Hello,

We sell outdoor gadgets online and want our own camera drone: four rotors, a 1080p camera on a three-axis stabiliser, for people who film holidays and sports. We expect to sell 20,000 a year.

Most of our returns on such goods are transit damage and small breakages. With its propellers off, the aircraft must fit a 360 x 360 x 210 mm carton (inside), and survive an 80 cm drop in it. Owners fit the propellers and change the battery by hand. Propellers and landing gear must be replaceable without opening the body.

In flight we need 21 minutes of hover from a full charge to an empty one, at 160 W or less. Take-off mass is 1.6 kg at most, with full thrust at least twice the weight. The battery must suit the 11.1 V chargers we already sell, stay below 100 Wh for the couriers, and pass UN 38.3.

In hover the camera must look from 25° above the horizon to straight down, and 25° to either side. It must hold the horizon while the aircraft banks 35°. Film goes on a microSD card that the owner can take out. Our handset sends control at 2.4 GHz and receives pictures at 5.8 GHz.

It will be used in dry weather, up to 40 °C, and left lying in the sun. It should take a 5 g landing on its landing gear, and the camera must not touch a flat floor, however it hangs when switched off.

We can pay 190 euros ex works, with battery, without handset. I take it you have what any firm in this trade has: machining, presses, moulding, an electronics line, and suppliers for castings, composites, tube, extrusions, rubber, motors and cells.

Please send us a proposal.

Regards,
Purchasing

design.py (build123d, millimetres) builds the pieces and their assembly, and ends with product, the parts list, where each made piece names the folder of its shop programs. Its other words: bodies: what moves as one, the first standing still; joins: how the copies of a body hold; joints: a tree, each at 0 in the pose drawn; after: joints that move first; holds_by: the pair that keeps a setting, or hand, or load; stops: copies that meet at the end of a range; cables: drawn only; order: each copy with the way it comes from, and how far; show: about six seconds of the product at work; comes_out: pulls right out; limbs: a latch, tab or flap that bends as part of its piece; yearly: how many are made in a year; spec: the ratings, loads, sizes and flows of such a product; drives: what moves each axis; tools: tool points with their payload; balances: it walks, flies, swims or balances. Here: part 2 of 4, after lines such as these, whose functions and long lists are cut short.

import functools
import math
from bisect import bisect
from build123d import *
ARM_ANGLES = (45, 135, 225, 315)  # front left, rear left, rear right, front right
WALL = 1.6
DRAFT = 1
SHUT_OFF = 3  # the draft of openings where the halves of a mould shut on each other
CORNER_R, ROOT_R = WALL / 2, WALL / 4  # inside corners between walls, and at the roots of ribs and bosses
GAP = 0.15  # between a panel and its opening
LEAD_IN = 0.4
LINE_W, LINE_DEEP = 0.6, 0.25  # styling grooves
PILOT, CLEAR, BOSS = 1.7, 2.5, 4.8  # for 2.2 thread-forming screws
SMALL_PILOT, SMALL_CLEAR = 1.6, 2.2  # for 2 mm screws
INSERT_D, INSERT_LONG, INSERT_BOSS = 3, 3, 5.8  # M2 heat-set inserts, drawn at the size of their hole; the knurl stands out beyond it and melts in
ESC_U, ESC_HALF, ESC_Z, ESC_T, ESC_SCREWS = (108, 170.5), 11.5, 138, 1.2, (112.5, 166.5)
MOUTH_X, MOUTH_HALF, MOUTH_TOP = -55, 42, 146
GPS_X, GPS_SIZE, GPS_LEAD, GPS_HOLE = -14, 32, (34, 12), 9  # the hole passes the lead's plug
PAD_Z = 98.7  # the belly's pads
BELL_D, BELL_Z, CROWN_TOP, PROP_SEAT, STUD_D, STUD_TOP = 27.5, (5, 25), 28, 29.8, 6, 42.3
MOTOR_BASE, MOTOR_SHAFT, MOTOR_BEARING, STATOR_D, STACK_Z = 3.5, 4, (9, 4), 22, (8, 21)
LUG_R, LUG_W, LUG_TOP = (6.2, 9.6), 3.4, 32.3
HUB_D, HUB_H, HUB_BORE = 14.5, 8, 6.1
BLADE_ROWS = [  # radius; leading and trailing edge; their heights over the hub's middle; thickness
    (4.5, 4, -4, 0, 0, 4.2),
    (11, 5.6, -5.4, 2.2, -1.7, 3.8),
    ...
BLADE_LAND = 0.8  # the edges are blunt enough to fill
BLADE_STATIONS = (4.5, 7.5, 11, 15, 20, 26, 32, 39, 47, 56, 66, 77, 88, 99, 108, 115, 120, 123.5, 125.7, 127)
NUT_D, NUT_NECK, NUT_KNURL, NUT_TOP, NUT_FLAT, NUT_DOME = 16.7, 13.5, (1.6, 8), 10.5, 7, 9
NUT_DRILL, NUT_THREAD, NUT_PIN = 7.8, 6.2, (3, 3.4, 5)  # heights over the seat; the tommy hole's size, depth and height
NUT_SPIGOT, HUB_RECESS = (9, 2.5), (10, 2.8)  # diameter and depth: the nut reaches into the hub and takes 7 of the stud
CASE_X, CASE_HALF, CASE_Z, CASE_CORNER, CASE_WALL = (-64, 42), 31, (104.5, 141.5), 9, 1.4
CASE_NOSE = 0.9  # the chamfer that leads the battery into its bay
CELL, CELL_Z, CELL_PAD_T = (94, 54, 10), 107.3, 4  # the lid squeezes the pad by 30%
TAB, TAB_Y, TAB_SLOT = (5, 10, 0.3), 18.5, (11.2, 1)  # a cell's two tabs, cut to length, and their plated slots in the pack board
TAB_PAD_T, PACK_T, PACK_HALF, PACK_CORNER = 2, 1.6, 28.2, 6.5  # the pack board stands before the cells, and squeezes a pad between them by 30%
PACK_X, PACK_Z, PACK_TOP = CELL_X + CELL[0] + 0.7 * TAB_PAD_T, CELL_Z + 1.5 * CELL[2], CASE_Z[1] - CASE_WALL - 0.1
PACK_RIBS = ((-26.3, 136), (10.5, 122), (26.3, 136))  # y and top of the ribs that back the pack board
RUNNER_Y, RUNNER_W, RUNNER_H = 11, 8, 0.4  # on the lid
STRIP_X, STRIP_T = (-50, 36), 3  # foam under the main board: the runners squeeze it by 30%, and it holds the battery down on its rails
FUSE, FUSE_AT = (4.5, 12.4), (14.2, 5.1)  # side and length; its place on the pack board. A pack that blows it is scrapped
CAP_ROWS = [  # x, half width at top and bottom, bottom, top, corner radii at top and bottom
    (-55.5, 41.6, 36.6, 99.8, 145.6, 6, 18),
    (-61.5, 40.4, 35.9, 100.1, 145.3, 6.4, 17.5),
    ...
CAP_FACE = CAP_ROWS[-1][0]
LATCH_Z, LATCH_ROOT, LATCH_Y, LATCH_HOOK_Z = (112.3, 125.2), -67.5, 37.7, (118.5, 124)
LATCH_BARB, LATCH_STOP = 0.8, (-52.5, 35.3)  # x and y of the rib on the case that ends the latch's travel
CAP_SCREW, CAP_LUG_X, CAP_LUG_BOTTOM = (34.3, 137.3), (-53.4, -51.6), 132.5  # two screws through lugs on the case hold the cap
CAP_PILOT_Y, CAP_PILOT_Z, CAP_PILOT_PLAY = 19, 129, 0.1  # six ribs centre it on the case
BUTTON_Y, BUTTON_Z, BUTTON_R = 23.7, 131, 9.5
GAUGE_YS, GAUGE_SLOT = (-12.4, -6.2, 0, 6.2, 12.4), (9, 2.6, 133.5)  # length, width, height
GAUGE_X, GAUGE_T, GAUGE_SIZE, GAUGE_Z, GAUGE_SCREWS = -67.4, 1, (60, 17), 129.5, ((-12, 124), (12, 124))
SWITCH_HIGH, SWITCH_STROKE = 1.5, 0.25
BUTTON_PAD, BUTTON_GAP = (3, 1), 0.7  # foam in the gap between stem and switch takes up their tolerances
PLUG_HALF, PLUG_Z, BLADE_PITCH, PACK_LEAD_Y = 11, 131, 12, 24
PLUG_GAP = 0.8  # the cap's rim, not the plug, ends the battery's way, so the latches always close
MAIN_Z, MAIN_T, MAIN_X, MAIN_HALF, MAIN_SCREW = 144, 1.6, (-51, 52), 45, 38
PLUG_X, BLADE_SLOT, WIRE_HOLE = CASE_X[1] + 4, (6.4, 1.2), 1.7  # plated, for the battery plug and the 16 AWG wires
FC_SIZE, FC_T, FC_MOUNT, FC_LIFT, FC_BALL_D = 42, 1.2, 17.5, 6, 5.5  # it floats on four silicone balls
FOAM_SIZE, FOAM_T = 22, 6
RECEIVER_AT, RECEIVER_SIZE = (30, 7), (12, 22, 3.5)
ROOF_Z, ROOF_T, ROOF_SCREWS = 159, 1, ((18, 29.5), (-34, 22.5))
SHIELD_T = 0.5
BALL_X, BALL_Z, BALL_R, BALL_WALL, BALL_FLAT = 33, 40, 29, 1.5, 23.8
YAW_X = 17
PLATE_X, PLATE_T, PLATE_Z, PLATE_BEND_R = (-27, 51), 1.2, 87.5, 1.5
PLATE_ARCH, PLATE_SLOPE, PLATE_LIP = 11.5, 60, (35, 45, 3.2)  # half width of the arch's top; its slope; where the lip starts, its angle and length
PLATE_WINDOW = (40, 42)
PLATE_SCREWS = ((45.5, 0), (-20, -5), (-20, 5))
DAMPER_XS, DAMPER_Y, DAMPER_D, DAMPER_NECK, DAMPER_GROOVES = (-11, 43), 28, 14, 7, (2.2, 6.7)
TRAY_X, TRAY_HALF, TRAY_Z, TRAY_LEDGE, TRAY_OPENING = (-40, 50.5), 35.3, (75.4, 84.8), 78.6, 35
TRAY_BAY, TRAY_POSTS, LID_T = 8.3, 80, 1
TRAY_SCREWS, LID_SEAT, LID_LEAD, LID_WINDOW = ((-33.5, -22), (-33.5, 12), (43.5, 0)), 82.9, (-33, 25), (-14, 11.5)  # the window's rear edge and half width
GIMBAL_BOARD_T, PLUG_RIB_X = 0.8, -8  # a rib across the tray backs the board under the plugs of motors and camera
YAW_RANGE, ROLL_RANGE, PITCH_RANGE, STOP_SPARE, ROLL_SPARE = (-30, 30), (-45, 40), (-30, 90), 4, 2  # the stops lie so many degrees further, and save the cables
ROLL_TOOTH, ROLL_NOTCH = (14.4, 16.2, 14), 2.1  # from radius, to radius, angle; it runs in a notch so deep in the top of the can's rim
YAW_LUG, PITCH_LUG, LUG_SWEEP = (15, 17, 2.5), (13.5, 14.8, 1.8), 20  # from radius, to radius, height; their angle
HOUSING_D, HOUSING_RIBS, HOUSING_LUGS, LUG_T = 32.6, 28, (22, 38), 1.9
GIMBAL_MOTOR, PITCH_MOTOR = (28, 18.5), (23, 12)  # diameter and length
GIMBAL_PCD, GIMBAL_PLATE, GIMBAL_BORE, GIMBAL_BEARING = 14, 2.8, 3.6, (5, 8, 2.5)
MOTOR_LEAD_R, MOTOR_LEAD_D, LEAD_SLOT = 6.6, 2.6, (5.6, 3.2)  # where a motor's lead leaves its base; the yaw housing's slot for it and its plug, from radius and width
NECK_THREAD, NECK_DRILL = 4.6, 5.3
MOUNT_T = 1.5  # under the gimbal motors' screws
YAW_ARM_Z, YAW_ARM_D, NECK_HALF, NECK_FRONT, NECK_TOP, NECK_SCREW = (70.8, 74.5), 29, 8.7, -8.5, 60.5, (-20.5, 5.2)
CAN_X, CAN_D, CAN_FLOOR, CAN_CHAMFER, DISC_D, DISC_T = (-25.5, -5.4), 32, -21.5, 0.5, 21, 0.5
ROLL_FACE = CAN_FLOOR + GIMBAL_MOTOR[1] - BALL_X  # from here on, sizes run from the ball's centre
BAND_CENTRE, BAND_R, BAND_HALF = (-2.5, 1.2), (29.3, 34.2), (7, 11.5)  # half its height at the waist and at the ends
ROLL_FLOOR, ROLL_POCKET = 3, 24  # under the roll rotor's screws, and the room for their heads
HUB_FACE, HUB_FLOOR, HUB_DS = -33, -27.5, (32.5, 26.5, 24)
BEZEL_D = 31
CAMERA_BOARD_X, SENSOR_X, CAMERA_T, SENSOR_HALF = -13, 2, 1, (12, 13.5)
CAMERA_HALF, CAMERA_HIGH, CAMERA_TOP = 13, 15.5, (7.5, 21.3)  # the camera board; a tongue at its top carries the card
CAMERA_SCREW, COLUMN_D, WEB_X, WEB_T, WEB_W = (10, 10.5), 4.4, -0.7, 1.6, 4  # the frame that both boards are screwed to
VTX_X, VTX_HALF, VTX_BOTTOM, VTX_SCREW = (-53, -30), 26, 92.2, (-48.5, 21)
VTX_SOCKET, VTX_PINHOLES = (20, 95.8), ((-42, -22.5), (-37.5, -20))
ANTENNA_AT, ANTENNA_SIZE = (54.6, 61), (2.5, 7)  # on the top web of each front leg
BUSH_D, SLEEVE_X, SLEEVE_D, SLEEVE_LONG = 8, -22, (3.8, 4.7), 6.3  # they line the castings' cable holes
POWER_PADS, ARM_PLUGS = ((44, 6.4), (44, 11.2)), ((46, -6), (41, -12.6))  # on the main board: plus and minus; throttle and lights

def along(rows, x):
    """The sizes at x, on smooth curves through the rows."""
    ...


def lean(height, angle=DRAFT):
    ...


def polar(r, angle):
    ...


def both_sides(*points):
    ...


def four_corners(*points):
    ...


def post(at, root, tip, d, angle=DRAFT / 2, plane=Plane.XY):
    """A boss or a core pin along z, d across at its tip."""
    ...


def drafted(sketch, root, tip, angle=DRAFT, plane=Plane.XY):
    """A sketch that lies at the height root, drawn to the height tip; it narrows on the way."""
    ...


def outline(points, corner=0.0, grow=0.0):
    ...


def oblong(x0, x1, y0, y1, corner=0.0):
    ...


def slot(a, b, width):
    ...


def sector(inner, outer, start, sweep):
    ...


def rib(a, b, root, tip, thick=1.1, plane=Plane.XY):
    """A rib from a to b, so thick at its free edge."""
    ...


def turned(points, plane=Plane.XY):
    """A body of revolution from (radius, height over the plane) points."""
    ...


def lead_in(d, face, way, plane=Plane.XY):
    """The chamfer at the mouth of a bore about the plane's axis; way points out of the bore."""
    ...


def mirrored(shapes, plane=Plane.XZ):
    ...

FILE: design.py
def make_motor_windings():
    """A coil on each tooth, and the ring of their links."""
    inner, outer, middle, high = MOTOR_BEARING[0] / 2 + 2.1, STATOR_D / 2 - 1, sum(STACK_Z) / 2, STACK_Z[1] - STACK_Z[0]
    with BuildPart() as coil:
        with BuildSketch(Plane.YZ.offset(inner)), Locations((0, middle)):
            RectangleRounded(3.3, high + 4.4, 1.5)
            Rectangle(1.4, high, mode=Mode.SUBTRACT)
        extrude(amount=outer - inner)
    with BuildPart() as windings:
        with PolarLocations(0, 12):
            add(coil.part)
        add(turned([(inner + 0.6, STACK_Z[0] - 2.8), (inner + 2, STACK_Z[0] - 2.8), (inner + 2, STACK_Z[0] - 1.2), (inner + 0.6, STACK_Z[0] - 1.2)]))
    return windings.part


def ring(bore, d, bottom, top):
    return turned([(bore / 2, bottom), (d / 2, bottom), (d / 2, top), (bore / 2, top)])


def ball_bearing(bore, d, width):
    """A shielded bearing, standing on z = 0."""
    a, b = bore / 2 + (d - bore) / 7, d / 2 - (d - bore) / 7
    return turned([(bore / 2, 0), (a, 0), (a, 0.2), (b, 0.2), (b, 0), (d / 2, 0), (d / 2, width), (b, width), (b, width - 0.2), (a, width - 0.2), (a, width), (bore / 2, width)])


def make_motor_bearing():
    return ball_bearing(MOTOR_SHAFT, *MOTOR_BEARING)


def make_motor_bell():
    """The steel flux ring."""
    return ring(BELL_D - 2, BELL_D, *BELL_Z)


def magnet_ring(bore, d, bottom, top):
    """Fourteen magnets on their bond line."""
    with BuildPart() as magnets:
        with BuildSketch(Plane.XY.offset(bottom)):
            Circle(d / 2)
            Circle(bore / 2, mode=Mode.SUBTRACT)
            with PolarLocations(d / 2 - 0.3, 14):
                Rectangle(3, 0.9, align=(Align.MAX, Align.CENTER), mode=Mode.SUBTRACT)
        extrude(amount=top - bottom)
    return magnets.part


def make_motor_magnets():
    return magnet_ring(STATOR_D + 0.6, BELL_D - 2, STACK_Z[0] - 0.5, STACK_Z[1] + 0.5)


def make_motor_crown():
    """The vented top of the bell, with the propeller's seat and its two driving lugs."""
    top, r = BELL_Z[1], BELL_D / 2
    with BuildPart() as crown:
        add(turned([(r - 2, top - 1.4), (r - 1, top - 1.4), (r - 1, top), (r - 0.2, top), (r - 0.2, top + 0.6), (r - 2, top + 0.6)]))
        with Locations((0, 0, top)), PolarLocations(0, 6, 90):
            Box(r - 0.4, 2.6, CROWN_TOP - top, align=(Align.MIN, Align.CENTER, Align.MIN))
        add(ring(STUD_D, 2 * LUG_R[0], top - 1.4, PROP_SEAT))
        with Locations(*[(0, side * sum(LUG_R) / 2, top) for side in (1, -1)]):
            Box(LUG_W, LUG_R[1] - LUG_R[0], LUG_TOP - top, align=(Align.CENTER, Align.CENTER, Align.MIN))
        Hole(STUD_D / 2)
    return crown.part


def make_motor_shaft():
    """Its shoulder stands on the upper bearing; the cap nut clamps propeller and crown on its collar."""
    r, stud, shoulder, collar = MOTOR_SHAFT / 2, STUD_D / 2, STACK_Z[1] + 1, BELL_Z[1] - 1.4
    return turned([(0, 0.1), (r, 0.1), (r, 0.6), (1.6, 0.6), (1.6, 1.2), (r, 1.2), (r, shoulder), (r + 0.6, shoulder), (r + 0.6, collar - 1), (stud + 1, collar - 1), (stud + 1, collar), (stud, collar), (stud, STUD_TOP - 0.6), (stud - 0.6, STUD_TOP), (0, STUD_TOP)])


def make_motor_clip():
    with BuildPart() as clip:
        add(ring(3.2, 7, 0.6, 1.2))
        Box(10, 2.6, 5, align=(Align.MIN, Align.CENTER, Align.CENTER), mode=Mode.SUBTRACT)
    return clip.part


def blade_sections(hand):
    """Each station's leading and trailing edge, half way up their lands, and its thickness. hand 1 turns clockwise from above."""
    for r in BLADE_STATIONS:
        lead, trail, lead_z, trail_z, thick = along(BLADE_ROWS, r)
        yield Vector(r, -hand * lead, lead_z + HUB_H / 2), Vector(r, -hand * trail, trail_z + HUB_H / 2), thick


def propeller(hand):
    """10 x 4 inch, two blades. Its origin is the hub's seat."""
    sections, land = [], Vector(0, 0, BLADE_LAND / 2)
    for lead, trail, thick in blade_sections(hand):
        crown = thick - BLADE_LAND
        belly = crown * 0.5 / (1 + (lead.X / 16) ** 2) + 0.03 * crown
        back, face = ([lead + (trail - lead) * t + way * land + Vector(0, 0, way * rise * swell) for t, swell in ((0, 0), (0.1, 0.62), (0.35, 1), (0.7, 0.66), (1, 0))] for way, rise in ((1, crown - belly), (-1, belly)))
        sections.append(Wire([Edge.make_spline(back), Edge.make_line(back[-1], face[-1]), Edge.make_spline(face[::-1]), Edge.make_line(face[0], back[0])]))
    r, slope = HUB_D / 2, lean(HUB_H / 2)
    with BuildPart() as prop:
        add(turned([(0, 0), (r - slope, 0), (r, HUB_H / 2 + 0.2), (r - slope, HUB_H), (0, HUB_H)]))
        with PolarLocations(0, 2):
            add(Solid.make_loft(sections))
        Hole(HUB_BORE / 2)
        add([lead_in(HUB_BORE, 0, -1), post((0, 0), HUB_H + 1, HUB_H - HUB_RECESS[1], HUB_RECESS[0])], mode=Mode.SUBTRACT)
        add(mirrored([drafted(oblong(-LUG_W / 2 - 0.15, LUG_W / 2 + 0.15, LUG_R[0] - 0.2, r + 1), -1, LUG_TOP - PROP_SEAT + 0.3)]), mode=Mode.SUBTRACT)
    return prop.part


def make_clockwise_propeller():
    return propeller(1)


def make_anticlockwise_propeller():
    return propeller(-1)


def make_cap_nut():
    """Its origin lies in its seat."""
    r, (low, high), (pin, deep, level), spigot, end = NUT_D / 2, NUT_KNURL, NUT_PIN, NUT_SPIGOT[0] / 2, -NUT_SPIGOT[1]
    with BuildPart() as nut:
        with BuildSketch(Plane.XZ):
            with BuildLine():
                Polyline((NUT_FLAT / 2, NUT_TOP), (0, NUT_TOP), (0, NUT_DRILL + 2.5 / math.tan(math.radians(70))), (2.5, NUT_DRILL), (2.5, NUT_THREAD), (STUD_D / 2, NUT_THREAD), (STUD_D / 2, end + LEAD_IN),
                         (STUD_D / 2 + LEAD_IN, end), (spigot - LEAD_IN, end), (spigot, end + LEAD_IN), (spigot, 0), (NUT_NECK / 2, 0), (r, low), (r, high))
                RadiusArc((r, high), (NUT_FLAT / 2, NUT_TOP), -NUT_DOME)
            make_face()
        revolve(axis=Axis.Z)
        for side in (1, -1):
            add(turned([(0, -1), (pin / 2, -1), (pin / 2, deep), (0, deep + pin / 2 / math.tan(math.radians(70)))], Plane((side * r, 0, level), z_dir=(-side, 0, 0))), mode=Mode.SUBTRACT)
    return nut.part


# ---- Battery
def case_body(inset=0.0):
    top = CASE_Z[1] - CASE_WALL + inset
    with BuildPart() as body:
        add(drafted(oblong(CASE_X[0] + inset, CASE_X[1] - inset, -CASE_HALF + inset, CASE_HALF - inset), top, CASE_Z[0] + inset, DRAFT / 2))
        fillet([edge for edge in body.edges().group_by(Axis.Z)[0] if abs(edge.center().Y) > 1], CASE_CORNER - inset)
    return body.part


def case_room():
    top, board = CASE_Z[1], PACK_X + PACK_T + 0.03
    ribs = [rib((CASE_X[0], y), (CASE_X[1], y), CASE_Z[0], CELL_Z) for y in (-15, 0, 15)]
    ribs += [rib((board - lean(CELL_Z - CASE_Z[0], DRAFT / 2), y), (CASE_X[1], y), CASE_Z[0], z, 1.2) for y, z in PACK_RIBS]
    ribs += [rib((x, side * (CELL[1] / 2 + 0.35)), (x, side * CASE_HALF), CASE_Z[0], top - 4, 1.2) for x in (-42, 12) for side in (1, -1)]
    with BuildPart() as tub:
        add(case_body(CASE_WALL))
        rear, *_, front = tub.faces().sort_by(Axis.X)
        fillet([edge for edge in rear.edges() + front.edges() if edge.center().Z < top - 1], CASE_WALL / 2)
    with BuildPart() as room:
        add(case_body(CASE_WALL))
        add(ribs, mode=Mode.SUBTRACT)
        fillet(room.edges(Select.NEW), ROOT_R)
        add(tub.part, mode=Mode.INTERSECT)
    return room.part


def case_notches():
    """Open toward the lid: for the socket, for the gauge board's leads, and for the cap's screws in the lugs."""
    (y, z), (rear, front), top = CAP_SCREW, CAP_LUG_X, CASE_Z[1]
    socket = drafted(oblong(CASE_X[1] - 2.5, CASE_X[1] + 0.5, -PLUG_HALF - 0.1, PLUG_HALF + 0.1), PLUG_Z, top, -SHUT_OFF)
    lead = drafted(oblong(CASE_X[0] - 0.5, CASE_X[0] + 2.5, PACK_LEAD_Y - 3, PACK_LEAD_Y + 3), top - 5, top, -SHUT_OFF)
    with BuildPart() as screw:
        add(drafted(oblong(rear - 0.5, front + 0.5, y - CLEAR / 2, y + CLEAR / 2), z - CLEAR / 2, top, -SHUT_OFF))
        fillet(screw.edges().group_by(Axis.Z)[0].filter_by(Axis.X), 1)
    return [socket, *mirrored([lead, screw.part])]


def case_outside():
    """With the latches' stops, the lugs for the cap's screws, and the ribs that back the gauge board under the buttons."""
    rim, (x, y), edge = CASE_Z[1] - CASE_WALL, LATCH_STOP, GAUGE_SIZE[0] / 2 - 0.1
    stop = rib((x, CASE_HALF - 1), (x, y + lean(rim - LATCH_HOOK_Z[1], DRAFT / 2)), rim, LATCH_HOOK_Z[0] + 0.3, 1.2)
    lug = drafted(oblong(*CAP_LUG_X, CASE_HALF - 1, CAP_SCREW[0] + 3.2), rim, CAP_LUG_BOTTOM, DRAFT / 2)
    with BuildPart() as body:
        add(case_body())
        nose = body.faces().sort_by(Axis.X)[-1].edges()
        chamfer([side for side in nose if side.center().Z < rim - 1], CASE_NOSE)
        add(mirrored([stop + lug]))
        fillet([root for root in body.edges(Select.NEW) if root.center().Z < rim - 1], ROOT_R)
        add(mirrored([rib((CASE_X[0] + 1, edge), (GAUGE_X + GAUGE_T + 0.05, edge), rim, BUTTON_Z - 5, 1.2)]))
    return body.part


def make_battery_case():
    with BuildPart() as case:
        add(case_outside())
        add([case_room(), *case_notches()], mode=Mode.SUBTRACT)
    return case.part


def make_battery_lid():
    """It is welded on ultrasonically; the energy director, which melts away, is left out"""
    rim, inner, (rear, front) = CASE_Z[1] - CASE_WALL, CASE_HALF - CASE_WALL - 0.65, CASE_X
    side = [(rear, CASE_HALF), (front - CASE_NOSE, CASE_HALF), (front, CASE_HALF - CASE_NOSE)]
    with BuildPart() as lid:
        add(drafted(outline([(x, -y) for x, y in side] + side[::-1]), rim, CASE_Z[1]))
        chamfer(lid.edges().group_by(Axis.Z)[-1].sort_by(Axis.X)[-1], CASE_NOSE - 0.1)
        add([drafted(slot((rear + 1.5 * CASE_WALL, y), (front - 1.5 * CASE_WALL, y), 1.1), rim + 0.5, rim - 1.5, DRAFT / 2) for y in (-inner, inner)])
        add(mirrored([drafted(oblong(rear + 10, front - 1, RUNNER_Y - RUNNER_W / 2 - RUNNER_H, RUNNER_Y + RUNNER_W / 2 + RUNNER_H), CASE_Z[1], CASE_Z[1] + RUNNER_H, 45)]))
    return lid.part


def cap_body(inset=0.0):
    rows = CAP_ROWS if not inset else [(CAP_ROWS[0][0] + 1, *CAP_ROWS[0][1:]), *((row[0] + inset * share, *row[1:]) for row, share in zip(CAP_ROWS[1:], (0.1, 0.2, 0.45, 0.8, 1)))]
    with BuildPart() as body:
        for (x, top_half, bottom_half, bottom, top, top_r, bottom_r), share in zip(rows, (1, 1, 1, 0.9, 0.65, 0.35)):
            k = inset * share
            with BuildSketch(Plane.YZ.offset(x)) as shape:
                Polygon((-bottom_half + k, bottom + k), (bottom_half - k, bottom + k), (top_half - k, top - k), (-top_half + k, top - k), align=None)
                fillet(shape.vertices().group_by(Axis.Y)[0], bottom_r - k)
                fillet(shape.vertices().group_by(Axis.Y)[-1], top_r - k)
        loft()
    return body.part


def button_outline(grow=0.0):
    """A triangle that points to the middle, about the button's own centre."""
    return outline([polar(BUTTON_R, angle) for angle in (180, 300, 60)], 1.6, grow)


def cap_windows():
    length, width, z = GAUGE_SLOT
    shapes = [slot((y, z - (length - width) / 2), (y, z + (length - width) / 2), width) for y in GAUGE_YS]
    shapes += [Pos(side * BUTTON_Y, BUTTON_Z) * Rot(0, 0, 90 - 90 * side) * button_outline(0.2) for side in (1, -1)]
    return [drafted(shape, CAP_FACE - 0.5, CAP_FACE + WALL + 0.4, DRAFT, Plane.YZ) for shape in shapes]


def latch_cuts():
    """The two slots that free a latch, and the notch behind its barb."""
    cuts = [drafted(oblong(LATCH_ROOT, MOUTH_X + 1, z - 0.55, z + 0.55), 44, 33.5, DRAFT / 2, Plane.XZ) for z in LATCH_Z]
    cuts.append(drafted(oblong(CAP_ROWS[0][0], MOUTH_X + WALL + 0.35, LATCH_HOOK_Z[0] - 0.4, LATCH_HOOK_Z[1] + 0.4), 44, LATCH_Y, DRAFT / 2, Plane.XZ))
    return mirrored(cuts)


def latch_hooks():
    (low, high), tip = LATCH_HOOK_Z, MOUTH_X + 5.5
    with BuildPart() as hook:
        with BuildSketch(Plane.XY.offset(low)):
            Polygon((LATCH_ROOT + 1.5, LATCH_Y - 1.7), (tip, LATCH_Y - 1.3), (tip, LATCH_Y - 0.3), (MOUTH_X + WALL + 0.8, LATCH_Y + LATCH_BARB), (MOUTH_X + WALL, LATCH_Y + LATCH_BARB), (MOUTH_X - 1, LATCH_Y + 0.5), (LATCH_ROOT + 1.5, LATCH_Y - 1.4), align=None)
        extrude(amount=high - low, dir=(0, 0, 1))
        add(drafted(oblong(-50, 50, low, high), LATCH_ROOT - 4, tip + 1, DRAFT, Plane.YZ), mode=Mode.INTERSECT)
    return mirrored([hook.part])


def latch_pads():
    """The raised pad that a finger presses."""
    (low, high), (front, rear) = LATCH_Z, CAP_ROWS[:3:2]
    flank = [[(x, row[2] + (row[1] - row[2]) * (z - row[3]) / (row[4] - row[3]), z) for z in (low + 1.2, high - 1.2)] for x, row in ((front[0] - 0.8, front), (rear[0] + 0.6, rear))]
    face = Plane(Vector(flank[0][0]), Vector(flank[1][0]) - Vector(flank[0][0]), (Vector(flank[1][0]) - Vector(flank[0][0])).cross(Vector(flank[0][1]) - Vector(flank[0][0])))
    return mirrored([drafted(oblong(0, 9.6, 0, high - low - 2.4, 0.8), -0.8, 0.8, 12, face)])


def cap_fittings():
    """The board's posts, and the frame and two ribs that the case's end stands on."""
    back = CAP_FACE + 1
    frame = [((-18, 112.5), (18, 112.5)), ((-18, 118.5), (18, 118.5)), *(((y, 112), (y, 119)) for y in (-17.4, 17.4))]
    upper = mirrored([rib((15.3, 139.2), (20.5, 139.2), back, CASE_X[0] - 0.03, 1, Plane.YZ)])
    return [post(at, back, GAUGE_X, 4.2, plane=Plane.YZ) for at in GAUGE_SCREWS] + [rib(a, b, back, CASE_X[0] + 0.17, 1, Plane.YZ) for a, b in frame] + upper


def cap_mounts():
    """A boss for each of the cap's screws, with its web, and the ribs that centre the cap on the case."""
    (y, z), back, tip, (bottom, top) = CAP_SCREW, CAP_FACE + 1, CAP_ROWS[0][0] - 0.6, CASE_Z
    play = CAP_PILOT_PLAY - lean(CASE_X[0] - back, DRAFT / 2)
    side = CASE_HALF - lean(top - CASE_WALL - CAP_PILOT_Z, DRAFT / 2)
    ribs = [((CAP_PILOT_Y, top + play), (CAP_PILOT_Y, top + 6)), ((CAP_PILOT_Y, bottom - play), (CAP_PILOT_Y, bottom - 6)), ((side + play, CAP_PILOT_Z), (side + 12, CAP_PILOT_Z)), ((y, z), (y + 8, z))]
    with BuildPart() as mounts:
        add([rib(a, b, back, tip, 1, Plane.YZ) for a, b in ribs] + [post(CAP_SCREW, back, MOUTH_X - 2, BOSS, plane=Plane.YZ)])
        add(cap_body(WALL / 2), mode=Mode.INTERSECT)
        add(post(CAP_SCREW, MOUTH_X - 2, CAP_LUG_X[0], BOSS - 2 * lean(CAP_LUG_X[0] - MOUTH_X + 2, DRAFT / 2), plane=Plane.YZ))
    return mirrored(mounts.solids())


def make_battery_cap():
    with BuildPart() as cap:
        add(cap_body())
        add(cap_body(WALL), mode=Mode.SUBTRACT)
        add(cap_fittings() + cap_mounts() + latch_hooks())
        add(latch_pads())
        add(mirrored([post(CAP_SCREW, CAP_LUG_X[0] + 1, CAP_FACE + 3, PILOT - 0.2, plane=Plane.YZ)]), mode=Mode.SUBTRACT)
        add([post(at, GAUGE_X + 1, CAP_FACE + 1.2, SMALL_PILOT, plane=Plane.YZ) for at in GAUGE_SCREWS] + cap_windows() + latch_cuts(), mode=Mode.SUBTRACT)
    return cap.part


def make_battery_button():
    """Its origin is in its face; z points into the battery."""
    stem = GAUGE_X - SWITCH_HIGH - BUTTON_GAP - CAP_FACE
    with BuildPart() as button:
        add(drafted(button_outline(), WALL + 0.1, 0))
        add(drafted(button_outline(0.8), WALL + 0.02, WALL + 1))
        add(post((0, 0), WALL, stem, BUTTON_PAD[0]))
        add(post((0, 0), -1, 0.3, 2), mode=Mode.SUBTRACT)
    return button.part


def make_button_pad():
    with BuildPart() as pad:
        Cylinder(BUTTON_PAD[0] / 2, BUTTON_PAD[1], align=(Align.CENTER, Align.CENTER, Align.MIN))
    return pad.part


def make_tact_switch():
    with BuildPart() as switch:
        add(block(-2.6, 2.6, -2.6, 2.6, 0, 0.9, 0.5))
        add(post((0, 0), 0.55 - SWITCH_STROKE, 1, 2.06, 0), mode=Mode.SUBTRACT)
    return switch.part


def make_switch_plunger():
    return post((0, 0), 0.55, SWITCH_HIGH, 2, 0)


def make_light_pipe():
    """Five clear keys on one strip. Its origin is in the cap's face."""
    length, width, _ = GAUGE_SLOT
    with BuildPart() as pipe:
        add(drafted(oblong(GAUGE_YS[0] - 2, GAUGE_YS[-1] + 2, -length / 2 - 1, length / 2 + 1, 1), WALL, WALL + 1.2))
        add([drafted(slot((y, (width - length) / 2), (y, (length - width) / 2), width - 0.25), WALL + 0.5, 0.9) for y in GAUGE_YS])
    return pipe.part


def block(x0, x1, y0, y1, z0, z1, corner=0.0):
    return drafted(oblong(x0, x1, y0, y1, corner), z0, z1, 0)


def make_cell():
    """The middle one lies upside down, so that each tab is next to the one it is linked to."""
    with BuildPart() as cell:
        Box(*CELL, align=(Align.MIN, Align.CENTER, Align.MIN))
        fillet(cell.edges().filter_by(Axis.X), 2)
        with Locations(*[(CELL[0], side * TAB_Y, CELL[2] / 2) for side in (1, -1)]):
            Box(*TAB, align=(Align.MIN, Align.CENTER, Align.CENTER))
    return cell.part


def make_cell_pad():
    return block(-40, 40, -21, 21, 0, CELL_PAD_T, 3)


def tab_slots():
    """On the pack board, seen from the front; each tab lies on its slot's floor. Right and left, from the lowest cell up."""
    return [(side * TAB_Y, k * CELL[2] + (TAB_SLOT[1] - TAB[2]) / 2) for k in (-1, 0, 1) for side in (1, -1)]


def make_tab_pad():
    """It spreads the cells' push over the pack board, and keeps the board's copper off their pouches."""
    with BuildPart() as pad:
        add(block(-CELL[1] / 2, CELL[1] / 2, -1.5 * CELL[2], 1.5 * CELL[2], 0, TAB_PAD_T, PACK_CORNER - 1.5))
        with BuildSketch(), Locations(*tab_slots()):
            RectangleRounded(TAB_SLOT[0], 2, 0.5)
        extrude(amount=TAB_PAD_T, mode=Mode.SUBTRACT)
    return pad.part


def make_bay_strip():
    """Its face is a slippery film."""
    return block(*STRIP_X, -RUNNER_W / 2, RUNNER_W / 2, 0, STRIP_T, 1)


def make_fuse():
    """It lies on its two caps."""
    side, long = FUSE
    with BuildPart() as fuse, Locations((0, 0, side / 2)):
        Box(long, side - 0.2, side - 0.2)
        with Locations((long / 2 - 1.3, 0), (1.3 - long / 2, 0)):
            Box(2.6, side, side)
    return fuse.part


def plug_blades(grow=0.0, further=0.0):
    """Minus, the narrow blade of the data line, and plus."""
    return [block(CASE_X[1] - 5 - further, CASE_X[1] + 1, y - 0.4 - grow, y + 0.4 + grow, PLUG_Z + 1.5 - grow, PLUG_Z + top + grow) for y, top in ((-BLADE_PITCH / 2, 7.5), (0, 4), (BLADE_PITCH / 2, 7.5))]


def make_battery_socket():
    """It is soldered on the pack board's front; its lugs are left out"""
    x = CASE_X[1]
    with BuildPart() as socket:
        add(block(PACK_X + PACK_T, x, -PLUG_HALF, PLUG_HALF, PLUG_Z, PACK_TOP))
        add(block(x - CASE_WALL - 1.5, x - CASE_WALL - 0.15, -PLUG_HALF - 1.5, PLUG_HALF + 1.5, PLUG_Z, PACK_TOP))
        add(plug_blades(0.02, PLUG_GAP), mode=Mode.SUBTRACT)
    return socket.part


def make_battery_plug():
    """It hangs under the main board. Its solder lugs, and the socket's sprung contacts and lead-ins, are left out"""
    with BuildPart() as plug:
        add(block(CASE_X[1] + PLUG_GAP, CASE_X[1] + 8, -PLUG_HALF, PLUG_HALF, PLUG_Z, MAIN_Z, 1))
        add(plug_blades())
    return plug.part


# ---- Boards and what stands on them; each board's underside is z = 0
def board(shape, thick, holes, d=SMALL_CLEAR):
    with BuildPart() as bare:
        with BuildSketch():
            add(shape)
            if holes:
                with Locations(*holes):
                    Circle(d / 2, mode=Mode.SUBTRACT)
        extrude(amount=thick, dir=(0, 0, 1))
    return bare.part


def make_main_board():
    (rear, front), half = MAIN_X, MAIN_HALF
    side = [(front, 25), (front - 5, 30), (front - 5, half - 2), (front - 9, half + 2), (30, half + 2), (26, half - 2), (-26, half - 2), (-30, half + 2), (rear + 8, half + 2), (rear, half - 6)]
    with BuildSketch() as shape:
        add(outline(side + [(a, -b) for a, b in side[::-1]], 1.5))
        with Locations(*four_corners((FC_MOUNT, FC_MOUNT))):
            Circle(SMALL_CLEAR / 2, mode=Mode.SUBTRACT)
        with PolarLocations(0, len(ARM_ANGLES), ARM_ANGLES[0]), Locations(*POWER_PADS):
            Circle(WIRE_HOLE / 2, mode=Mode.SUBTRACT)
        with Locations(*both_sides((PLUG_X, BLADE_PITCH / 2))):
            SlotOverall(*BLADE_SLOT, mode=Mode.SUBTRACT)
    return board(shape.sketch, MAIN_T, four_corners((MAIN_SCREW, MAIN_SCREW)), CLEAR)


def socket_lugs():
    """On the pack board, seen from the front: plus and minus."""
    return [(side * BLADE_PITCH / 2, (PLUG_Z + PACK_TOP) / 2 - PACK_Z) for side in (1, -1)]


def make_pack_board():
    """Seen from the front, about the middle cell."""
    with BuildSketch() as shape:
        add(oblong(-PACK_HALF, PACK_HALF, CELL_Z - PACK_Z, PACK_TOP - PACK_Z))
        fillet(shape.vertices().group_by(Axis.Y)[0], PACK_CORNER)
        fillet(shape.vertices().group_by(Axis.Y)[-1], 1)
        with Locations(*tab_slots()):
            SlotOverall(*TAB_SLOT, mode=Mode.SUBTRACT)
        with Locations(*socket_lugs()):
            SlotOverall(*BLADE_SLOT, mode=Mode.SUBTRACT)
    return board(shape.sketch, PACK_T, [])


def make_flight_controller():
    return board(oblong(-FC_SIZE / 2, FC_SIZE / 2, -FC_SIZE / 2, FC_SIZE / 2, 2.5), FC_T, four_corners((FC_MOUNT, FC_MOUNT)))


def make_arm_board():
    return board(oblong(*ESC_U, -ESC_HALF, ESC_HALF, 2), ESC_T, [(u, 0) for u in ESC_SCREWS], CLEAR)


def make_roof_board():
    with BuildSketch() as shape:
        with BuildLine():
            Polyline((23, 24), (23, 35), (-12, 35))
            ThreePointArc((-12, 35), (-33, 29.5), (-50, 16))
            Line((-50, 16), (-50, 0))
            Polyline((-50, 0), (-38, 0))
            ThreePointArc((-38, 0), (-14 - polar(24, 45)[0], polar(24, 45)[1]), (-14, 24))
            Line((-14, 24), (23, 24))
        make_face()
        mirror(about=Plane.XZ)
    return board(shape.sketch, ROOF_T, both_sides(*ROOF_SCREWS))


def make_gauge_board():
    """Seen from behind, about its middle."""
    long, high = GAUGE_SIZE
    return board(oblong(-long / 2, long / 2, -high / 2, high / 2, 2), GAUGE_T, [(y, z - GAUGE_Z) for y, z in GAUGE_SCREWS])


def make_gimbal_board():
    rear, waist, front = TRAY_X[0] + WALL + 0.3, DAMPER_XS[0] - TRAY_BAY - WALL - 0.7, YAW_X - TRAY_OPENING / 2 - 1
    side = [(front, DAMPER_Y - TRAY_BAY - WALL - 0.7), (waist, DAMPER_Y - TRAY_BAY - WALL - 0.7), (waist, TRAY_HALF - WALL - 0.8), (rear, TRAY_HALF - WALL - 0.8)]
    return board(outline(side + [(a, -b) for a, b in side[::-1]], 1), GIMBAL_BOARD_T, TRAY_SCREWS[:2])


def make_camera_board():
    """Seen from the front, about the lens's axis."""
    side = [(CAMERA_HALF, -CAMERA_HIGH), (CAMERA_HALF, CAMERA_HIGH), CAMERA_TOP]
    return board(outline(side + [(-y, z) for y, z in side[::-1]], 2), CAMERA_T, four_corners(CAMERA_SCREW))


def make_barometer_foam():
    """Open cells: it gives round the barometer, passes the air's pressure, and keeps draught and light off."""
    return block(-FOAM_SIZE / 2, FOAM_SIZE / 2, -FOAM_SIZE / 2, FOAM_SIZE / 2, 0, FOAM_T, 1)

def make_shield():
    side = [(50, 24), (26, 24), (22, 22), (-22, 22), (-35, 12)]
    with BuildPart() as sheet:
        extrude(outline(side + [(a, -b) for a, b in side[::-1]], 2), amount=SHIELD_T, dir=(0, 0, 1))
        with Locations(GPS_LEAD):
            Hole(GPS_HOLE / 2)
    return sheet.part


def make_gps():
    half = GPS_SIZE / 2
    with BuildPart() as gps:
        add(block(-half, half, -half, half, 0, 4, 2))
        add(block(-12.5, 12.5, -12.5, 12.5, 4, 8, 2.5))  # the patch antenna
    return gps.part


def make_receiver():
    long, wide, high = RECEIVER_SIZE
    return block(-long / 2, long / 2, -wide / 2, wide / 2, 0, high, 1)


def make_antenna():
    d, high = ANTENNA_SIZE
    return turned([(0, 0), (d / 2, 0), (d / 2, high - 1), (d / 4, high), (0, high)])


def make_controller_damper():
    """A hollow ball with a button at each end. Its origin lies on the main board."""
    neck, top = SMALL_CLEAR / 2, FC_LIFT + FC_T
    with BuildPart() as damper:
        with BuildSketch(Plane.XZ):
            with BuildLine():
                Polyline((1.9, FC_LIFT), (neck, FC_LIFT), (neck, top), (1.8, top), (1.2, top + 1), (0.4, top + 1), (0.4, FC_LIFT - 0.6))
                ThreePointArc((0.4, FC_LIFT - 0.6), (FC_BALL_D / 2 - 0.6, FC_LIFT / 2), (0.4, 0.6))
                Polyline((0.4, 0.6), (0.4, -MAIN_T - 1), (1.2, -MAIN_T - 1), (1.8, -MAIN_T), (neck, -MAIN_T), (neck, 0), (1.9, 0))
                ThreePointArc((1.9, 0), (FC_BALL_D / 2, FC_LIFT / 2), (1.9, FC_LIFT))
            make_face()
        revolve(axis=Axis.Z)
    return damper.part


def make_video_transmitter():
    with BuildPart() as box:
        add(block(*VTX_X, -VTX_HALF, VTX_HALF, VTX_BOTTOM, PAD_Z, 0.8))
        with Locations(*[(*at, VTX_BOTTOM) for at in both_sides(VTX_SCREW)]), Locations(Rot(180, 0, 0)):
            CounterBoreHole(SMALL_CLEAR / 2, 2.2, PAD_Z - VTX_BOTTOM - 2)
        with Locations(Plane.XZ.offset(VTX_HALF)), Locations((-45.5, 95.3), (-40, 95.3)):
            Hole(1.1, 2)  # channel button and lamp
        with Locations(Plane.YZ.offset(VTX_X[0])), Locations(VTX_SOCKET):
            Hole(1.5, 1.8)  # socket for an outside antenna
        with Locations(*[(*at, VTX_BOTTOM) for at in VTX_PINHOLES]):
            Hole(0.6, 1.5)
    return box.part


# ---- Gimbal: plate, dampers and tray
def plate_corners(run_out=0.0):
    """The corners of the plate's underside, from the middle outward, as (y, z)."""
    arch, (lip_y, lip_angle), lip = PAD_Z - PLATE_T, PLATE_LIP[:2], PLATE_LIP[2] + run_out
    foot = PLATE_ARCH + (arch - PLATE_Z) / math.tan(math.radians(PLATE_SLOPE))
    return [(PLATE_ARCH, arch), (foot, PLATE_Z), (lip_y, PLATE_Z), (lip_y + polar(lip, lip_angle)[0], PLATE_Z + polar(lip, lip_angle)[1])]


def plate_form(rear, front, run_out=0.0):
    side = plate_corners(run_out)
    under = [(-y, z) for y, z in side[::-1]] + side
    normals = [(Vector(b) - Vector(a)).normalized().rotate(Axis.Z, 90) for a, b in zip(under, under[1:])]
    over = [Vector(p) + (m + n) * (PLATE_T / (1 + m.dot(n))) for p, m, n in zip(under, normals[:1] + normals, normals + normals[-1:])]
    with BuildPart() as plate:
        with BuildSketch(Plane.YZ.offset(rear)) as profile:
            Polygon(*under, *[(p.X, p.Y) for p in over[::-1]], align=None)
            for k in range(1, len(under) - 1):
                arch = under[k][1] > PLATE_Z
                for corner, outside in ((under[k], not arch), (over[k], arch)):
                    fillet(profile.vertices().sort_by_distance(Vector(corner))[0], PLATE_BEND_R + PLATE_T * outside)
        extrude(amount=front - rear, dir=(1, 0, 0))
    return plate.part


def make_damper_plate():
    with BuildPart() as plate:
        add(plate_form(*PLATE_X))
        with BuildSketch(Plane.XY.offset(PLATE_Z)), Locations((YAW_X, 0)):
            RectangleRounded(*PLATE_WINDOW, PLATE_BEND_R)
        extrude(amount=20, mode=Mode.SUBTRACT)
        with Locations(*[(x, y, PAD_Z) for x, y in damper_places()]):
            Hole(DAMPER_NECK / 2, 20)
        with Locations(*[(x, y, PAD_Z) for x, y in PLATE_SCREWS]):
            Hole(SMALL_CLEAR / 2, 20)
    return plate.part


def damper_places():
    return both_sides(*((x, DAMPER_Y) for x in DAMPER_XS))


def make_damper():
    """Its origin lies on the tray's ledge."""
    high, neck, ledge = PLATE_Z - TRAY_LEDGE, DAMPER_NECK / 2, WALL
    with BuildPart() as damper:
        with BuildSketch(Plane.XZ):
            with BuildLine():
                Polyline((5.4, high), (neck, high), (neck, high + PLATE_T), (5.6, high + PLATE_T), (4.8, high + PLATE_T + 1.4), (1.8, high + PLATE_T + 1.4), (1.8, high - 1))
                ThreePointArc((1.8, high - 1), (DAMPER_D / 2 - 1.6, high / 2), (1.8, 1))
                Polyline((1.8, 1), (1.8, -ledge - 1.2), (4.6, -ledge - 1.2), (5.2, -ledge), (neck, -ledge), (neck, 0), (5.4, 0))
                belly = ThreePointArc((5.4, 0), (DAMPER_D / 2, high / 2), (5.4, high))
            make_face()
            with Locations(*[belly @ (z / high) for z in DAMPER_GROOVES]):
                Circle(LINE_DEEP, mode=Mode.SUBTRACT)
        revolve(axis=Axis.Z)
    return damper.part


def make_safety_pin():
    top = PLATE_Z + PLATE_T + 1.4 - TRAY_LEDGE
    return turned([(0, -6.3), (6.7, -6.3), (6.7, -5.3), (1.5, -5.3), (1.5, top), (1.1, top), (1.1, top + 1), (1.4, top + 1), (0.9, top + 2.2), (0, top + 2.2)])


def make_pin_lock():
    top = PLATE_Z + PLATE_T + 1.4 - TRAY_LEDGE
    return ring(2.2, 13, top, top + 1)


def tub_outline(grow=0.0):
    """The tray's walls in plan, with a bay for each damper."""
    (rear, front), (back, fore), inner = TRAY_X, DAMPER_XS, DAMPER_Y - TRAY_BAY
    side = [(front, inner), (fore - TRAY_BAY, inner), (fore - TRAY_BAY, TRAY_HALF), (back + TRAY_BAY, TRAY_HALF), (back + TRAY_BAY, inner), (back - TRAY_BAY, inner), (back - TRAY_BAY, TRAY_HALF), (rear, TRAY_HALF)]
    with BuildSketch() as shape:
        add(outline(side + [(a, -b) for a, b in side[::-1]], 0, grow))
        fillet(shape.vertices(), 1)
    return shape.sketch


def housing_lugs():
    r, angle = HOUSING_LUGS
    return four_corners(polar(r, 90 - angle))


def tray_inserts():
    """The top of each post: three for the lid, of which two carry the board, and four for the yaw housing."""
    return [(x, y, TRAY_POSTS + GIMBAL_BOARD_T * (x > 0)) for x, y in TRAY_SCREWS] + [(YAW_X + x, y, TRAY_POSTS) for x, y in housing_lugs()]


def make_insert():
    return ring(2, INSERT_D, -INSERT_LONG, 0)


def yaw_opening():
    """The yaw motor's way through the floor; the yaw arm's lug runs between two teeth."""
    inner, reach = YAW_LUG[0], YAW_RANGE[1] + STOP_SPARE + LUG_SWEEP / 2
    with BuildSketch() as shape:
        Circle(TRAY_OPENING / 2)
        add([sector(inner, TRAY_OPENING, 180 + side * reach, side * LUG_SWEEP) for side in (1, -1)], mode=Mode.SUBTRACT)
    return drafted(Pos(YAW_X, 0) * shape.sketch, TRAY_Z[0] - 1, TRAY_Z[0] + 2, DRAFT / 2)


def tray_room():
    (bottom, top), bay_wall = TRAY_Z, DAMPER_Y - TRAY_BAY - WALL / 2
    with BuildPart() as bosses:
        add(block(*TRAY_X, -TRAY_HALF, TRAY_HALF, bottom, bottom + WALL))
        add([post((x, y), bottom + WALL / 2, z, INSERT_BOSS) for x, y, z in tray_inserts()] + [rib(*both_sides((PLUG_RIB_X, bay_wall)), bottom + WALL / 2, TRAY_POSTS, 1)])
        fillet(bosses.edges(Select.NEW), ROOT_R)
    with BuildPart() as room:
        add(drafted(tub_outline(-WALL), top + 1, bottom + WALL, DRAFT / 2))
        fillet(room.edges().group_by(Axis.Z)[0], CORNER_R)
        add(bosses.part, mode=Mode.SUBTRACT)
        add([post((x, y), top, z - INSERT_LONG - 0.7, INSERT_D - 0.06) for x, y, z in tray_inserts()])
        add(drafted(oblong(TRAY_X[0] - 1, TRAY_X[0] + 3, -4.3, 4.3), top + 1, TRAY_POSTS + 0.3))  # for the micro USB socket
    return room.part


def make_tray():
    bottom, top = TRAY_Z
    plan = oblong(*TRAY_X, -TRAY_HALF, TRAY_HALF, 1)
    with BuildPart() as tray:
        add(block(TRAY_X[0] - WALL, TRAY_X[1] + WALL, -TRAY_HALF - WALL, TRAY_HALF + WALL, bottom, TRAY_LEDGE))
        add(drafted(tub_outline(), TRAY_LEDGE, top, DRAFT / 2))
        fillet(tray.faces().filter_by_position(Axis.Z, TRAY_LEDGE, TRAY_LEDGE)[0].inner_wires()[0].edges(), CORNER_R)
        add(drafted(plan, TRAY_LEDGE, bottom) + drafted(plan, TRAY_LEDGE, top, DRAFT / 2), mode=Mode.INTERSECT)
        add(tray_room(), mode=Mode.SUBTRACT)
        add(yaw_opening(), mode=Mode.SUBTRACT)
        add([post(at, bottom - 1, TRAY_LEDGE - WALL, 11.4) for at in damper_places()], mode=Mode.SUBTRACT)
        fillet(tray.edges(Select.LAST).group_by(Axis.Z)[-1], ROOT_R)
        add([post(at, bottom, TRAY_LEDGE + 1, DAMPER_NECK) for at in damper_places()], mode=Mode.SUBTRACT)
    return tray.part


def make_tray_lid():
    top, seat = TRAY_Z[1], TRAY_POSTS + GIMBAL_BOARD_T
    with BuildPart() as lid:
        add(drafted(tub_outline(-WALL - GAP), top, top - LID_T))
        add([post(at, top - 0.5, seat, 6.4) for at in TRAY_SCREWS])
        add([post(at, top + 1, LID_SEAT, 4.2) for at in TRAY_SCREWS] + [post(at, top, seat - 1, SMALL_CLEAR) for at in TRAY_SCREWS], mode=Mode.SUBTRACT)
        add([post((YAW_X, 0), top + 1, seat, HOUSING_D + 2.6), drafted(Pos(*LID_LEAD) * oblong(-3, 3, -6.8, 6.8, 1), top + 1, seat), drafted(oblong(LID_WINDOW[0], YAW_X, -LID_WINDOW[1], LID_WINDOW[1], 1.5), top + 1, seat)], mode=Mode.SUBTRACT)
    return lid.part


def motor_screws():
    return four_corners(polar(GIMBAL_PCD / 2, 45))


def lead_slot():
    """The yaw motor's lead leaves through the cup's ceiling, to the rear."""
    seat, (start, width) = YAW_ARM_Z[1] + GIMBAL_MOTOR[1], LEAD_SLOT
    return drafted(oblong(-HOUSING_D, -start + 0.1, -width / 2 - 0.1, width / 2 + 0.1, 1.2), seat + MOUNT_T + 0.5, seat - 1, 3)


def yaw_housing_casting():
    """The ribbed cup over the yaw motor, about the yaw axis."""
    seat, r = YAW_ARM_Z[1] + GIMBAL_MOTOR[1], HOUSING_D / 2
    with BuildPart() as housing:
        add(post((0, 0), TRAY_POSTS, seat + MOUNT_T, HOUSING_D - 0.6, 1.5))
        with PolarLocations(0, HOUSING_RIBS):
            add(drafted(oblong(r - 1.5, r + 0.9, -1, 1), TRAY_POSTS, seat, 1.5))
        add([drafted(slot((x * 0.78, y * 0.78), (x, y), 5.4), TRAY_POSTS, TRAY_POSTS + LUG_T, 3) for x, y in housing_lugs()])
        add([post((0, 0), TRAY_POSTS - 1, seat, GIMBAL_MOTOR[0] + 0.6, 2.5), post((0, 0), seat + 3, seat - 1, BUSH_D, 3)], mode=Mode.SUBTRACT)
        add([lead_in(GIMBAL_MOTOR[0] + 0.6 + 2 * lean(seat - TRAY_POSTS, 2.5), TRAY_POSTS, -1), lead_slot()], mode=Mode.SUBTRACT)
    return housing.part


def make_yaw_housing():
    with BuildPart() as housing:
        add(yaw_housing_casting())
        with Locations(*[(x, y, PAD_Z) for x, y in motor_screws() + housing_lugs()]):
            Hole(SMALL_CLEAR / 2, 20)
    return housing.part


def make_cable_bush():
    """Its origin lies under its flange."""
    r = BUSH_D / 2
    return turned([(r - 0.5, 0.2 - MOUNT_T), (r + 0.1, 0.2 - MOUNT_T), (r + 0.2, 0), (r + 0.8, 0), (r + 0.8, 0.6), (r - 0.5, 0.6)])


# ---- Gimbal motors, bought, drawn part by part: the stator's face is z = 0, the rotor's z = length
def gimbal_base(d, length):
    bore, seat, width = GIMBAL_BEARING
    top = length - GIMBAL_PLATE - 0.3
    with BuildPart() as base:
        add(turned([(seat / 2, 0), (d / 2, 0), (d / 2, GIMBAL_PLATE), (seat / 2 + 0.8, GIMBAL_PLATE), (seat / 2 + 0.8, top), (seat / 2, top), (seat / 2, top - width), (seat / 2 - 0.5, top - width), (seat / 2 - 0.5, 0.6 + width), (seat / 2, 0.6 + width)]))
        with Locations(*motor_screws()):
            Hole(1)
        with Locations((-MOTOR_LEAD_R, 0)):
            Hole(MOTOR_LEAD_D / 2)
    return base.part


def gimbal_stator(d, length):
    with BuildPart() as stator:
        add(ring(GIMBAL_BEARING[1] + 1.6, d - 5.4, GIMBAL_PLATE + 1.5, length - GIMBAL_PLATE - 0.6))
        with PolarLocations(d / 2 - 3, 12):
            Box(d - 19, 0.9, 3 * length, mode=Mode.SUBTRACT)
    return stator.part


def gimbal_rotor(d, length):
    """The bell with its hollow shaft, whose end is rolled over the first bearing."""
    shaft, inside = GIMBAL_BEARING[0] / 2, length - GIMBAL_PLATE
    with BuildPart() as rotor:
        add(turned([(GIMBAL_BORE / 2, 0.1), (shaft + 0.4, 0.1), (shaft + 0.4, 0.6), (shaft, 0.6), (shaft, inside - 0.3), (shaft + 0.4, inside - 0.3), (shaft + 0.4, inside), (d / 2 - 1, inside), (d / 2 - 1, GIMBAL_PLATE + 0.5), (d / 2, GIMBAL_PLATE + 0.5), (d / 2, length - 0.4), (d / 2 - 0.4, length), (GIMBAL_BORE / 2 + 0.5, length), (GIMBAL_BORE / 2, length - 0.5)]))
        with Locations(*motor_screws()):
            Hole(1)
    return rotor.part


def gimbal_magnets(d, length):
    return magnet_ring(d - 4.8, d - 2, GIMBAL_PLATE + 1.3, length - GIMBAL_PLATE - 0.4)


def gimbal_sensor(d):
    """The ring board with the potentiometer's track, which spans 330 degrees: one voltage for each angle of the joint."""
    return ring(GIMBAL_PCD + 2.6, d - 2.8, GIMBAL_PLATE, GIMBAL_PLATE + 0.9)


def gimbal_wiper(d):
    """It turns with the bell, and stands on the middle of the track."""
    return drafted(sector(d / 2 - 2.8, d / 2 - 1, -10, 20), GIMBAL_PLATE + 0.9, GIMBAL_PLATE + 1.3, 0)


def make_gimbal_bearing():
    return ball_bearing(*GIMBAL_BEARING)


# ---- Yaw link, in the aircraft's own frame, with heights from the floor
def yaw_plan(grow=0.0, rear=CAN_X[0]):
    with BuildSketch() as shape:
        with Locations((YAW_X, 0)):
            Circle(YAW_ARM_D / 2 + grow)
        add(oblong(rear, YAW_X, -NECK_HALF - grow, NECK_HALF + grow))
        fillet([v for v in shape.vertices() if 0 < v.X < YAW_X], 8 - grow)
    return shape.sketch


def yaw_side(inset=0.0):
    """The yaw arm from the side: a plate, and a wedge that comes down on the can's neck."""
    (bottom, top), rear = YAW_ARM_Z, CAN_X[0]
    k = inset * 1.3
    points = [(rear - 1, NECK_TOP), (NECK_FRONT, NECK_TOP), (NECK_FRONT + lean(bottom - NECK_TOP, 2), bottom), (YAW_X + 20, bottom), (YAW_X + 20, top), (NECK_FRONT + 1, top), (rear - 1, NECK_TOP + 1.5)]
    if inset:
        points = [(rear + 1, NECK_TOP - 1), (YAW_X + 20, NECK_TOP - 1), (YAW_X + 20, top - inset), (NECK_FRONT + 1.5, top - inset), (rear + 1, NECK_TOP + 3 - k)]
    with BuildPart() as side:
        with BuildSketch(Plane.XZ):
            Polygon(*points, align=None)
        extrude(amount=20, both=True)
    return side.part


def yaw_room():
    with BuildPart() as room:
        add(drafted(yaw_plan(-1.3, NECK_SCREW[0] + 4), NECK_TOP - 1, YAW_ARM_Z[1], 2))
        add(drafted(oblong(CAN_X[0] + 1.4, NECK_FRONT, -2, 2), NECK_TOP - 1, YAW_ARM_Z[1], 2))
        add(yaw_side(MOUNT_T), mode=Mode.INTERSECT)
    return room.part


def yaw_arm_casting():
    with BuildPart() as arm:
        add(drafted(yaw_plan(0.2, CAN_X[0]), NECK_TOP, YAW_ARM_Z[1] + 1, 1.5))
        add(yaw_side(), mode=Mode.INTERSECT)
        add(yaw_room(), mode=Mode.SUBTRACT)
        add(drafted(Pos(YAW_X, 0) * sector(*YAW_LUG[:2], 180 - LUG_SWEEP / 2, LUG_SWEEP), YAW_ARM_Z[1] - 0.5, YAW_ARM_Z[1] + YAW_LUG[2], 2))
        add([post((YAW_X, 0), YAW_ARM_Z[0], YAW_ARM_Z[1] + 1, 6, 3)] + [post(at, YAW_ARM_Z[1], NECK_TOP + 2, 4.1, 2) for at in both_sides(NECK_SCREW)], mode=Mode.SUBTRACT)
    return arm.part


def make_yaw_arm():
    with BuildPart() as arm:
        add(yaw_arm_casting())
        with Locations(*[(YAW_X + x, y, YAW_ARM_Z[1]) for x, y in motor_screws()], *[(x, y, YAW_ARM_Z[1]) for x, y in both_sides(NECK_SCREW)]):
            Hole(SMALL_CLEAR / 2, 20)
    return arm.part


def make_yaw_cover():
    """It closes the cable's way under the yaw arm."""
    bottom, front = YAW_ARM_Z[0], NECK_FRONT + lean(YAW_ARM_Z[0] - NECK_TOP, 2)
    with BuildPart() as cover:
        add(drafted(yaw_plan(-0.6, front), bottom, bottom - 1.1, 0))
        with BuildSketch(Plane.XZ):
            Polygon((front, bottom), (NECK_FRONT, NECK_TOP), (NECK_FRONT + 1, NECK_TOP), (front + 1.1, bottom), align=None)
        extrude(amount=NECK_HALF - 0.6, both=True)
        add(mirrored([drafted(oblong(NECK_FRONT - 2, front + 2, NECK_HALF - 0.8, NECK_HALF + 2), NECK_TOP - 1, bottom - 1.1, DRAFT)]), mode=Mode.SUBTRACT)
    return cover.part


def can_room():
    return [post((0, BALL_Z), CAN_X[1] + 1, CAN_FLOOR, GIMBAL_MOTOR[0] + 0.5, 2, Plane.YZ), post((0, BALL_Z), CAN_FLOOR + 1, CAN_X[0] + 1.4, 7.4, 3, Plane.YZ)]


def neck_room():
    """The cables' way down behind the motor, and the neck's coring."""
    rear = CAN_X[0]
    return [drafted(oblong(rear + 1.1, rear + 7, -2.4, 2.4, 1), NECK_TOP + 1, BALL_Z, DRAFT), drafted(oblong(rear + 8.5, NECK_FRONT - 1.4, -NECK_HALF + 1.5, NECK_HALF - 1.5, 1), NECK_TOP + 1, BALL_Z + CAN_D / 2 + 0.4, 3)]


def roll_notch():
    """The roll arm's tooth runs here."""
    reach = ROLL_TOOTH[2] / 2 + ROLL_SPARE
    shape = Pos(0, BALL_Z) * sector(ROLL_TOOTH[0] - 2, ROLL_TOOTH[1] + 1, 90 - ROLL_RANGE[1] - reach, ROLL_RANGE[1] - ROLL_RANGE[0] + 2 * reach)
    return drafted(shape, CAN_X[1] + 0.2, CAN_X[1] - ROLL_NOTCH, 1.2, Plane.YZ)


def roll_can_casting():
    rear, front = CAN_X
    with BuildPart() as can:
        add([post((0, BALL_Z), NECK_FRONT, end, CAN_D + 0.4 - 2 * lean(end - NECK_FRONT, 1.2), 1.2, Plane.YZ) for end in CAN_X])
        chamfer(can.edges().sort_by(Axis.X)[0], CAN_CHAMFER)
        add(drafted(oblong(-NECK_HALF - 0.2, NECK_HALF + 0.2, BALL_Z, NECK_TOP + 2), NECK_FRONT, rear, 1.2, Plane.YZ))
        add(block(rear - 1, front, -20, 20, NECK_TOP, NECK_TOP + 5), mode=Mode.SUBTRACT)
        add([*can_room(), *neck_room(), roll_notch(), post((0, BALL_Z), rear - 1, rear + DISC_T, DISC_D + 0.3, 3, Plane.YZ)], mode=Mode.SUBTRACT)
        add(lead_in(GIMBAL_MOTOR[0] + 0.5 + 2 * lean(front - CAN_FLOOR, 2), front, 1, Plane.YZ.shift_origin((0, 0, BALL_Z))), mode=Mode.SUBTRACT)
        add([post((y, BALL_Z + z), rear - 1, CAN_FLOOR - MOUNT_T, 4.3, 3, Plane.YZ) for y, z in motor_screws()], mode=Mode.SUBTRACT)
    return can.part


def make_roll_can():
    with BuildPart() as can:
        add(roll_can_casting())
        with Locations(Plane.YZ.offset(CAN_FLOOR)), Locations(*[(y, BALL_Z + z) for y, z in motor_screws()]):
            Hole(SMALL_CLEAR / 2, 5)
        for at in both_sides(NECK_SCREW):
            add(turned([(0, 1), (1, 1), (1, -NECK_THREAD), (0.8, -NECK_THREAD), (0.8, -NECK_DRILL), (0, -NECK_DRILL - 0.48)], Plane((*at, NECK_TOP))), mode=Mode.SUBTRACT)
    return can.part


def make_end_disc():
    with BuildPart() as disc:
        Cylinder(DISC_D / 2, DISC_T, align=(Align.CENTER, Align.CENTER, Align.MIN))
    return disc.part


# ---- Roll link and camera, about the ball's centre
AFT, RIGHT = Plane((0, 0, 0), (0, -1, 0), (-1, 0, 0)), Plane.XZ  # their heights run aft and to the right


def band(side, start, end):
    """A loft round the ball's right rear quarter; side(half, k) gives the upper half of its k-th section as (radius, z) points."""
    waist, flare = BAND_HALF
    with BuildPart() as swept:
        for k in range(7):
            angle = start + (end - start) * k / 6
            points = side(waist + (flare - waist) * ((angle - 226) / 34) ** 2, k)
            with BuildSketch(Plane(BAND_CENTRE, polar(1, angle), polar(1, angle - 90))):
                Polygon(*points, *[(r, -z) for r, z in points[::-1]], align=None)
        loft()
    return swept.part


def roll_arm_body():
    (inner, outer), face = BAND_R, -ROLL_FACE
    ring_d, neck_d, face_d = (d / 2 for d in HUB_DS)
    with BuildPart() as body:
        add(band(lambda half, k: [(inner, half), (outer - 2.2, half - 0.12 * (k + 1)), (outer - 1.2, half - 1.4), (outer - 0.8, 3.4), (outer, 2.6)], 192, 259))
        add(turned([(0, face + 2.1), (15.4, face + 2.1), (15.55, face - 4.4), (0, face - 4.4)], AFT))
        add(drafted(sector(*ROLL_TOOTH[:2], 90 - ROLL_TOOTH[2] / 2, ROLL_TOOTH[2]), face - 4.4, BALL_X - CAN_X[1] + ROLL_NOTCH - 0.4, DRAFT / 2, AFT))
        add(band(lambda half, _: [(inner - 4, half + 0.9), (inner + 0.1, half + 0.15), (inner + 1, half - 0.6)], 234, 258) & block(-40, 0, -40, -BALL_FLAT - 0.6, -20, 20))  # the gusset at the hub
        add(turned([(0, BALL_FLAT + 0.5), (ring_d, BALL_FLAT + 0.5), (ring_d - 0.2, -HUB_FLOOR - 0.4), (ring_d - 0.9, -HUB_FLOOR + 0.4), (neck_d, -HUB_FLOOR + 0.9), (face_d, -HUB_FACE - 0.8), (face_d - 0.8, -HUB_FACE), (0, -HUB_FACE)], RIGHT))
    return body.part


def roll_arm_hollows():
    """What is cored from aft, from the front, from the right and from the ball's side."""
    face, (inner, outer) = -ROLL_FACE, BAND_R
    aft = [post((0, 0), face + 3, face, GIMBAL_MOTOR[0] + 0.5, plane=AFT), lead_in(GIMBAL_MOTOR[0] + 0.5, face + 2.1, 1, AFT), post((0, 0), face + 1, face - 4, 6, plane=AFT)] + [post(at, face + 1, face - 4, SMALL_CLEAR, plane=AFT) for at in motor_screws()]
    front = [post((0, 0), face - 8, face - ROLL_FLOOR, ROLL_POCKET, 3, AFT), band(lambda *_: [(inner - 3, 2.8), (outer - 2.2, 2.2), (outer - 1.9, 1.9)], 190, 249)]  # the band is solid but for the cables' groove
    right = [post((0, 0), -HUB_FACE + 1, -HUB_FACE - DISC_T, DISC_D + 0.3, plane=RIGHT)] + [post(at, -HUB_FACE, -HUB_FLOOR + 2, 4.4, plane=RIGHT) for at in motor_screws()] + [post(polar(GIMBAL_PCD / 2 + 1, angle), -HUB_FACE, -HUB_FLOOR + 2, 3.6, plane=RIGHT) for angle in (-90, 0, 90)] + [post(at, -HUB_FACE, -HUB_FLOOR - 1, SMALL_CLEAR, plane=RIGHT) for at in motor_screws()]
    left = [post((0, 0), BALL_FLAT - 3, -HUB_FLOOR, PITCH_MOTOR[0] + 3.4, plane=RIGHT), post((0, 0), BALL_FLAT, -HUB_FLOOR + 3.4, 7, plane=RIGHT), drafted(oblong(-10.6, 0, -2, 2), BALL_FLAT, -HUB_FLOOR + 3.3, DRAFT, RIGHT), drafted(oblong(-17, -9, -1.9, 1.9), BALL_FLAT - 1, -HUB_FLOOR + 1.7, DRAFT, RIGHT)]
    sweep = PITCH_RANGE[1] - PITCH_RANGE[0] + 2 * STOP_SPARE + LUG_SWEEP
    left.append(drafted(sector(PITCH_LUG[0] - 1, PITCH_LUG[1] + 0.35, -sweep / 2, sweep), BALL_FLAT, BALL_FLAT + PITCH_LUG[2] + 0.4, DRAFT, RIGHT))  # the ball's lug runs here
    return aft, front, right, left


def make_roll_arm():
    with BuildPart() as arm:
        add(roll_arm_body())
        for hollows in roll_arm_hollows():
            add(hollows, mode=Mode.SUBTRACT)
    return arm.part


def bezel_cone():
    """The conical seat of the bezel."""
    r = BEZEL_D / 2
    x = math.sqrt(BALL_R**2 - r * r)
    return turned([(0, x - 4), (r - 4, x - 4), (r + 5, x + 5), (0, x + 5)], Plane.YZ)
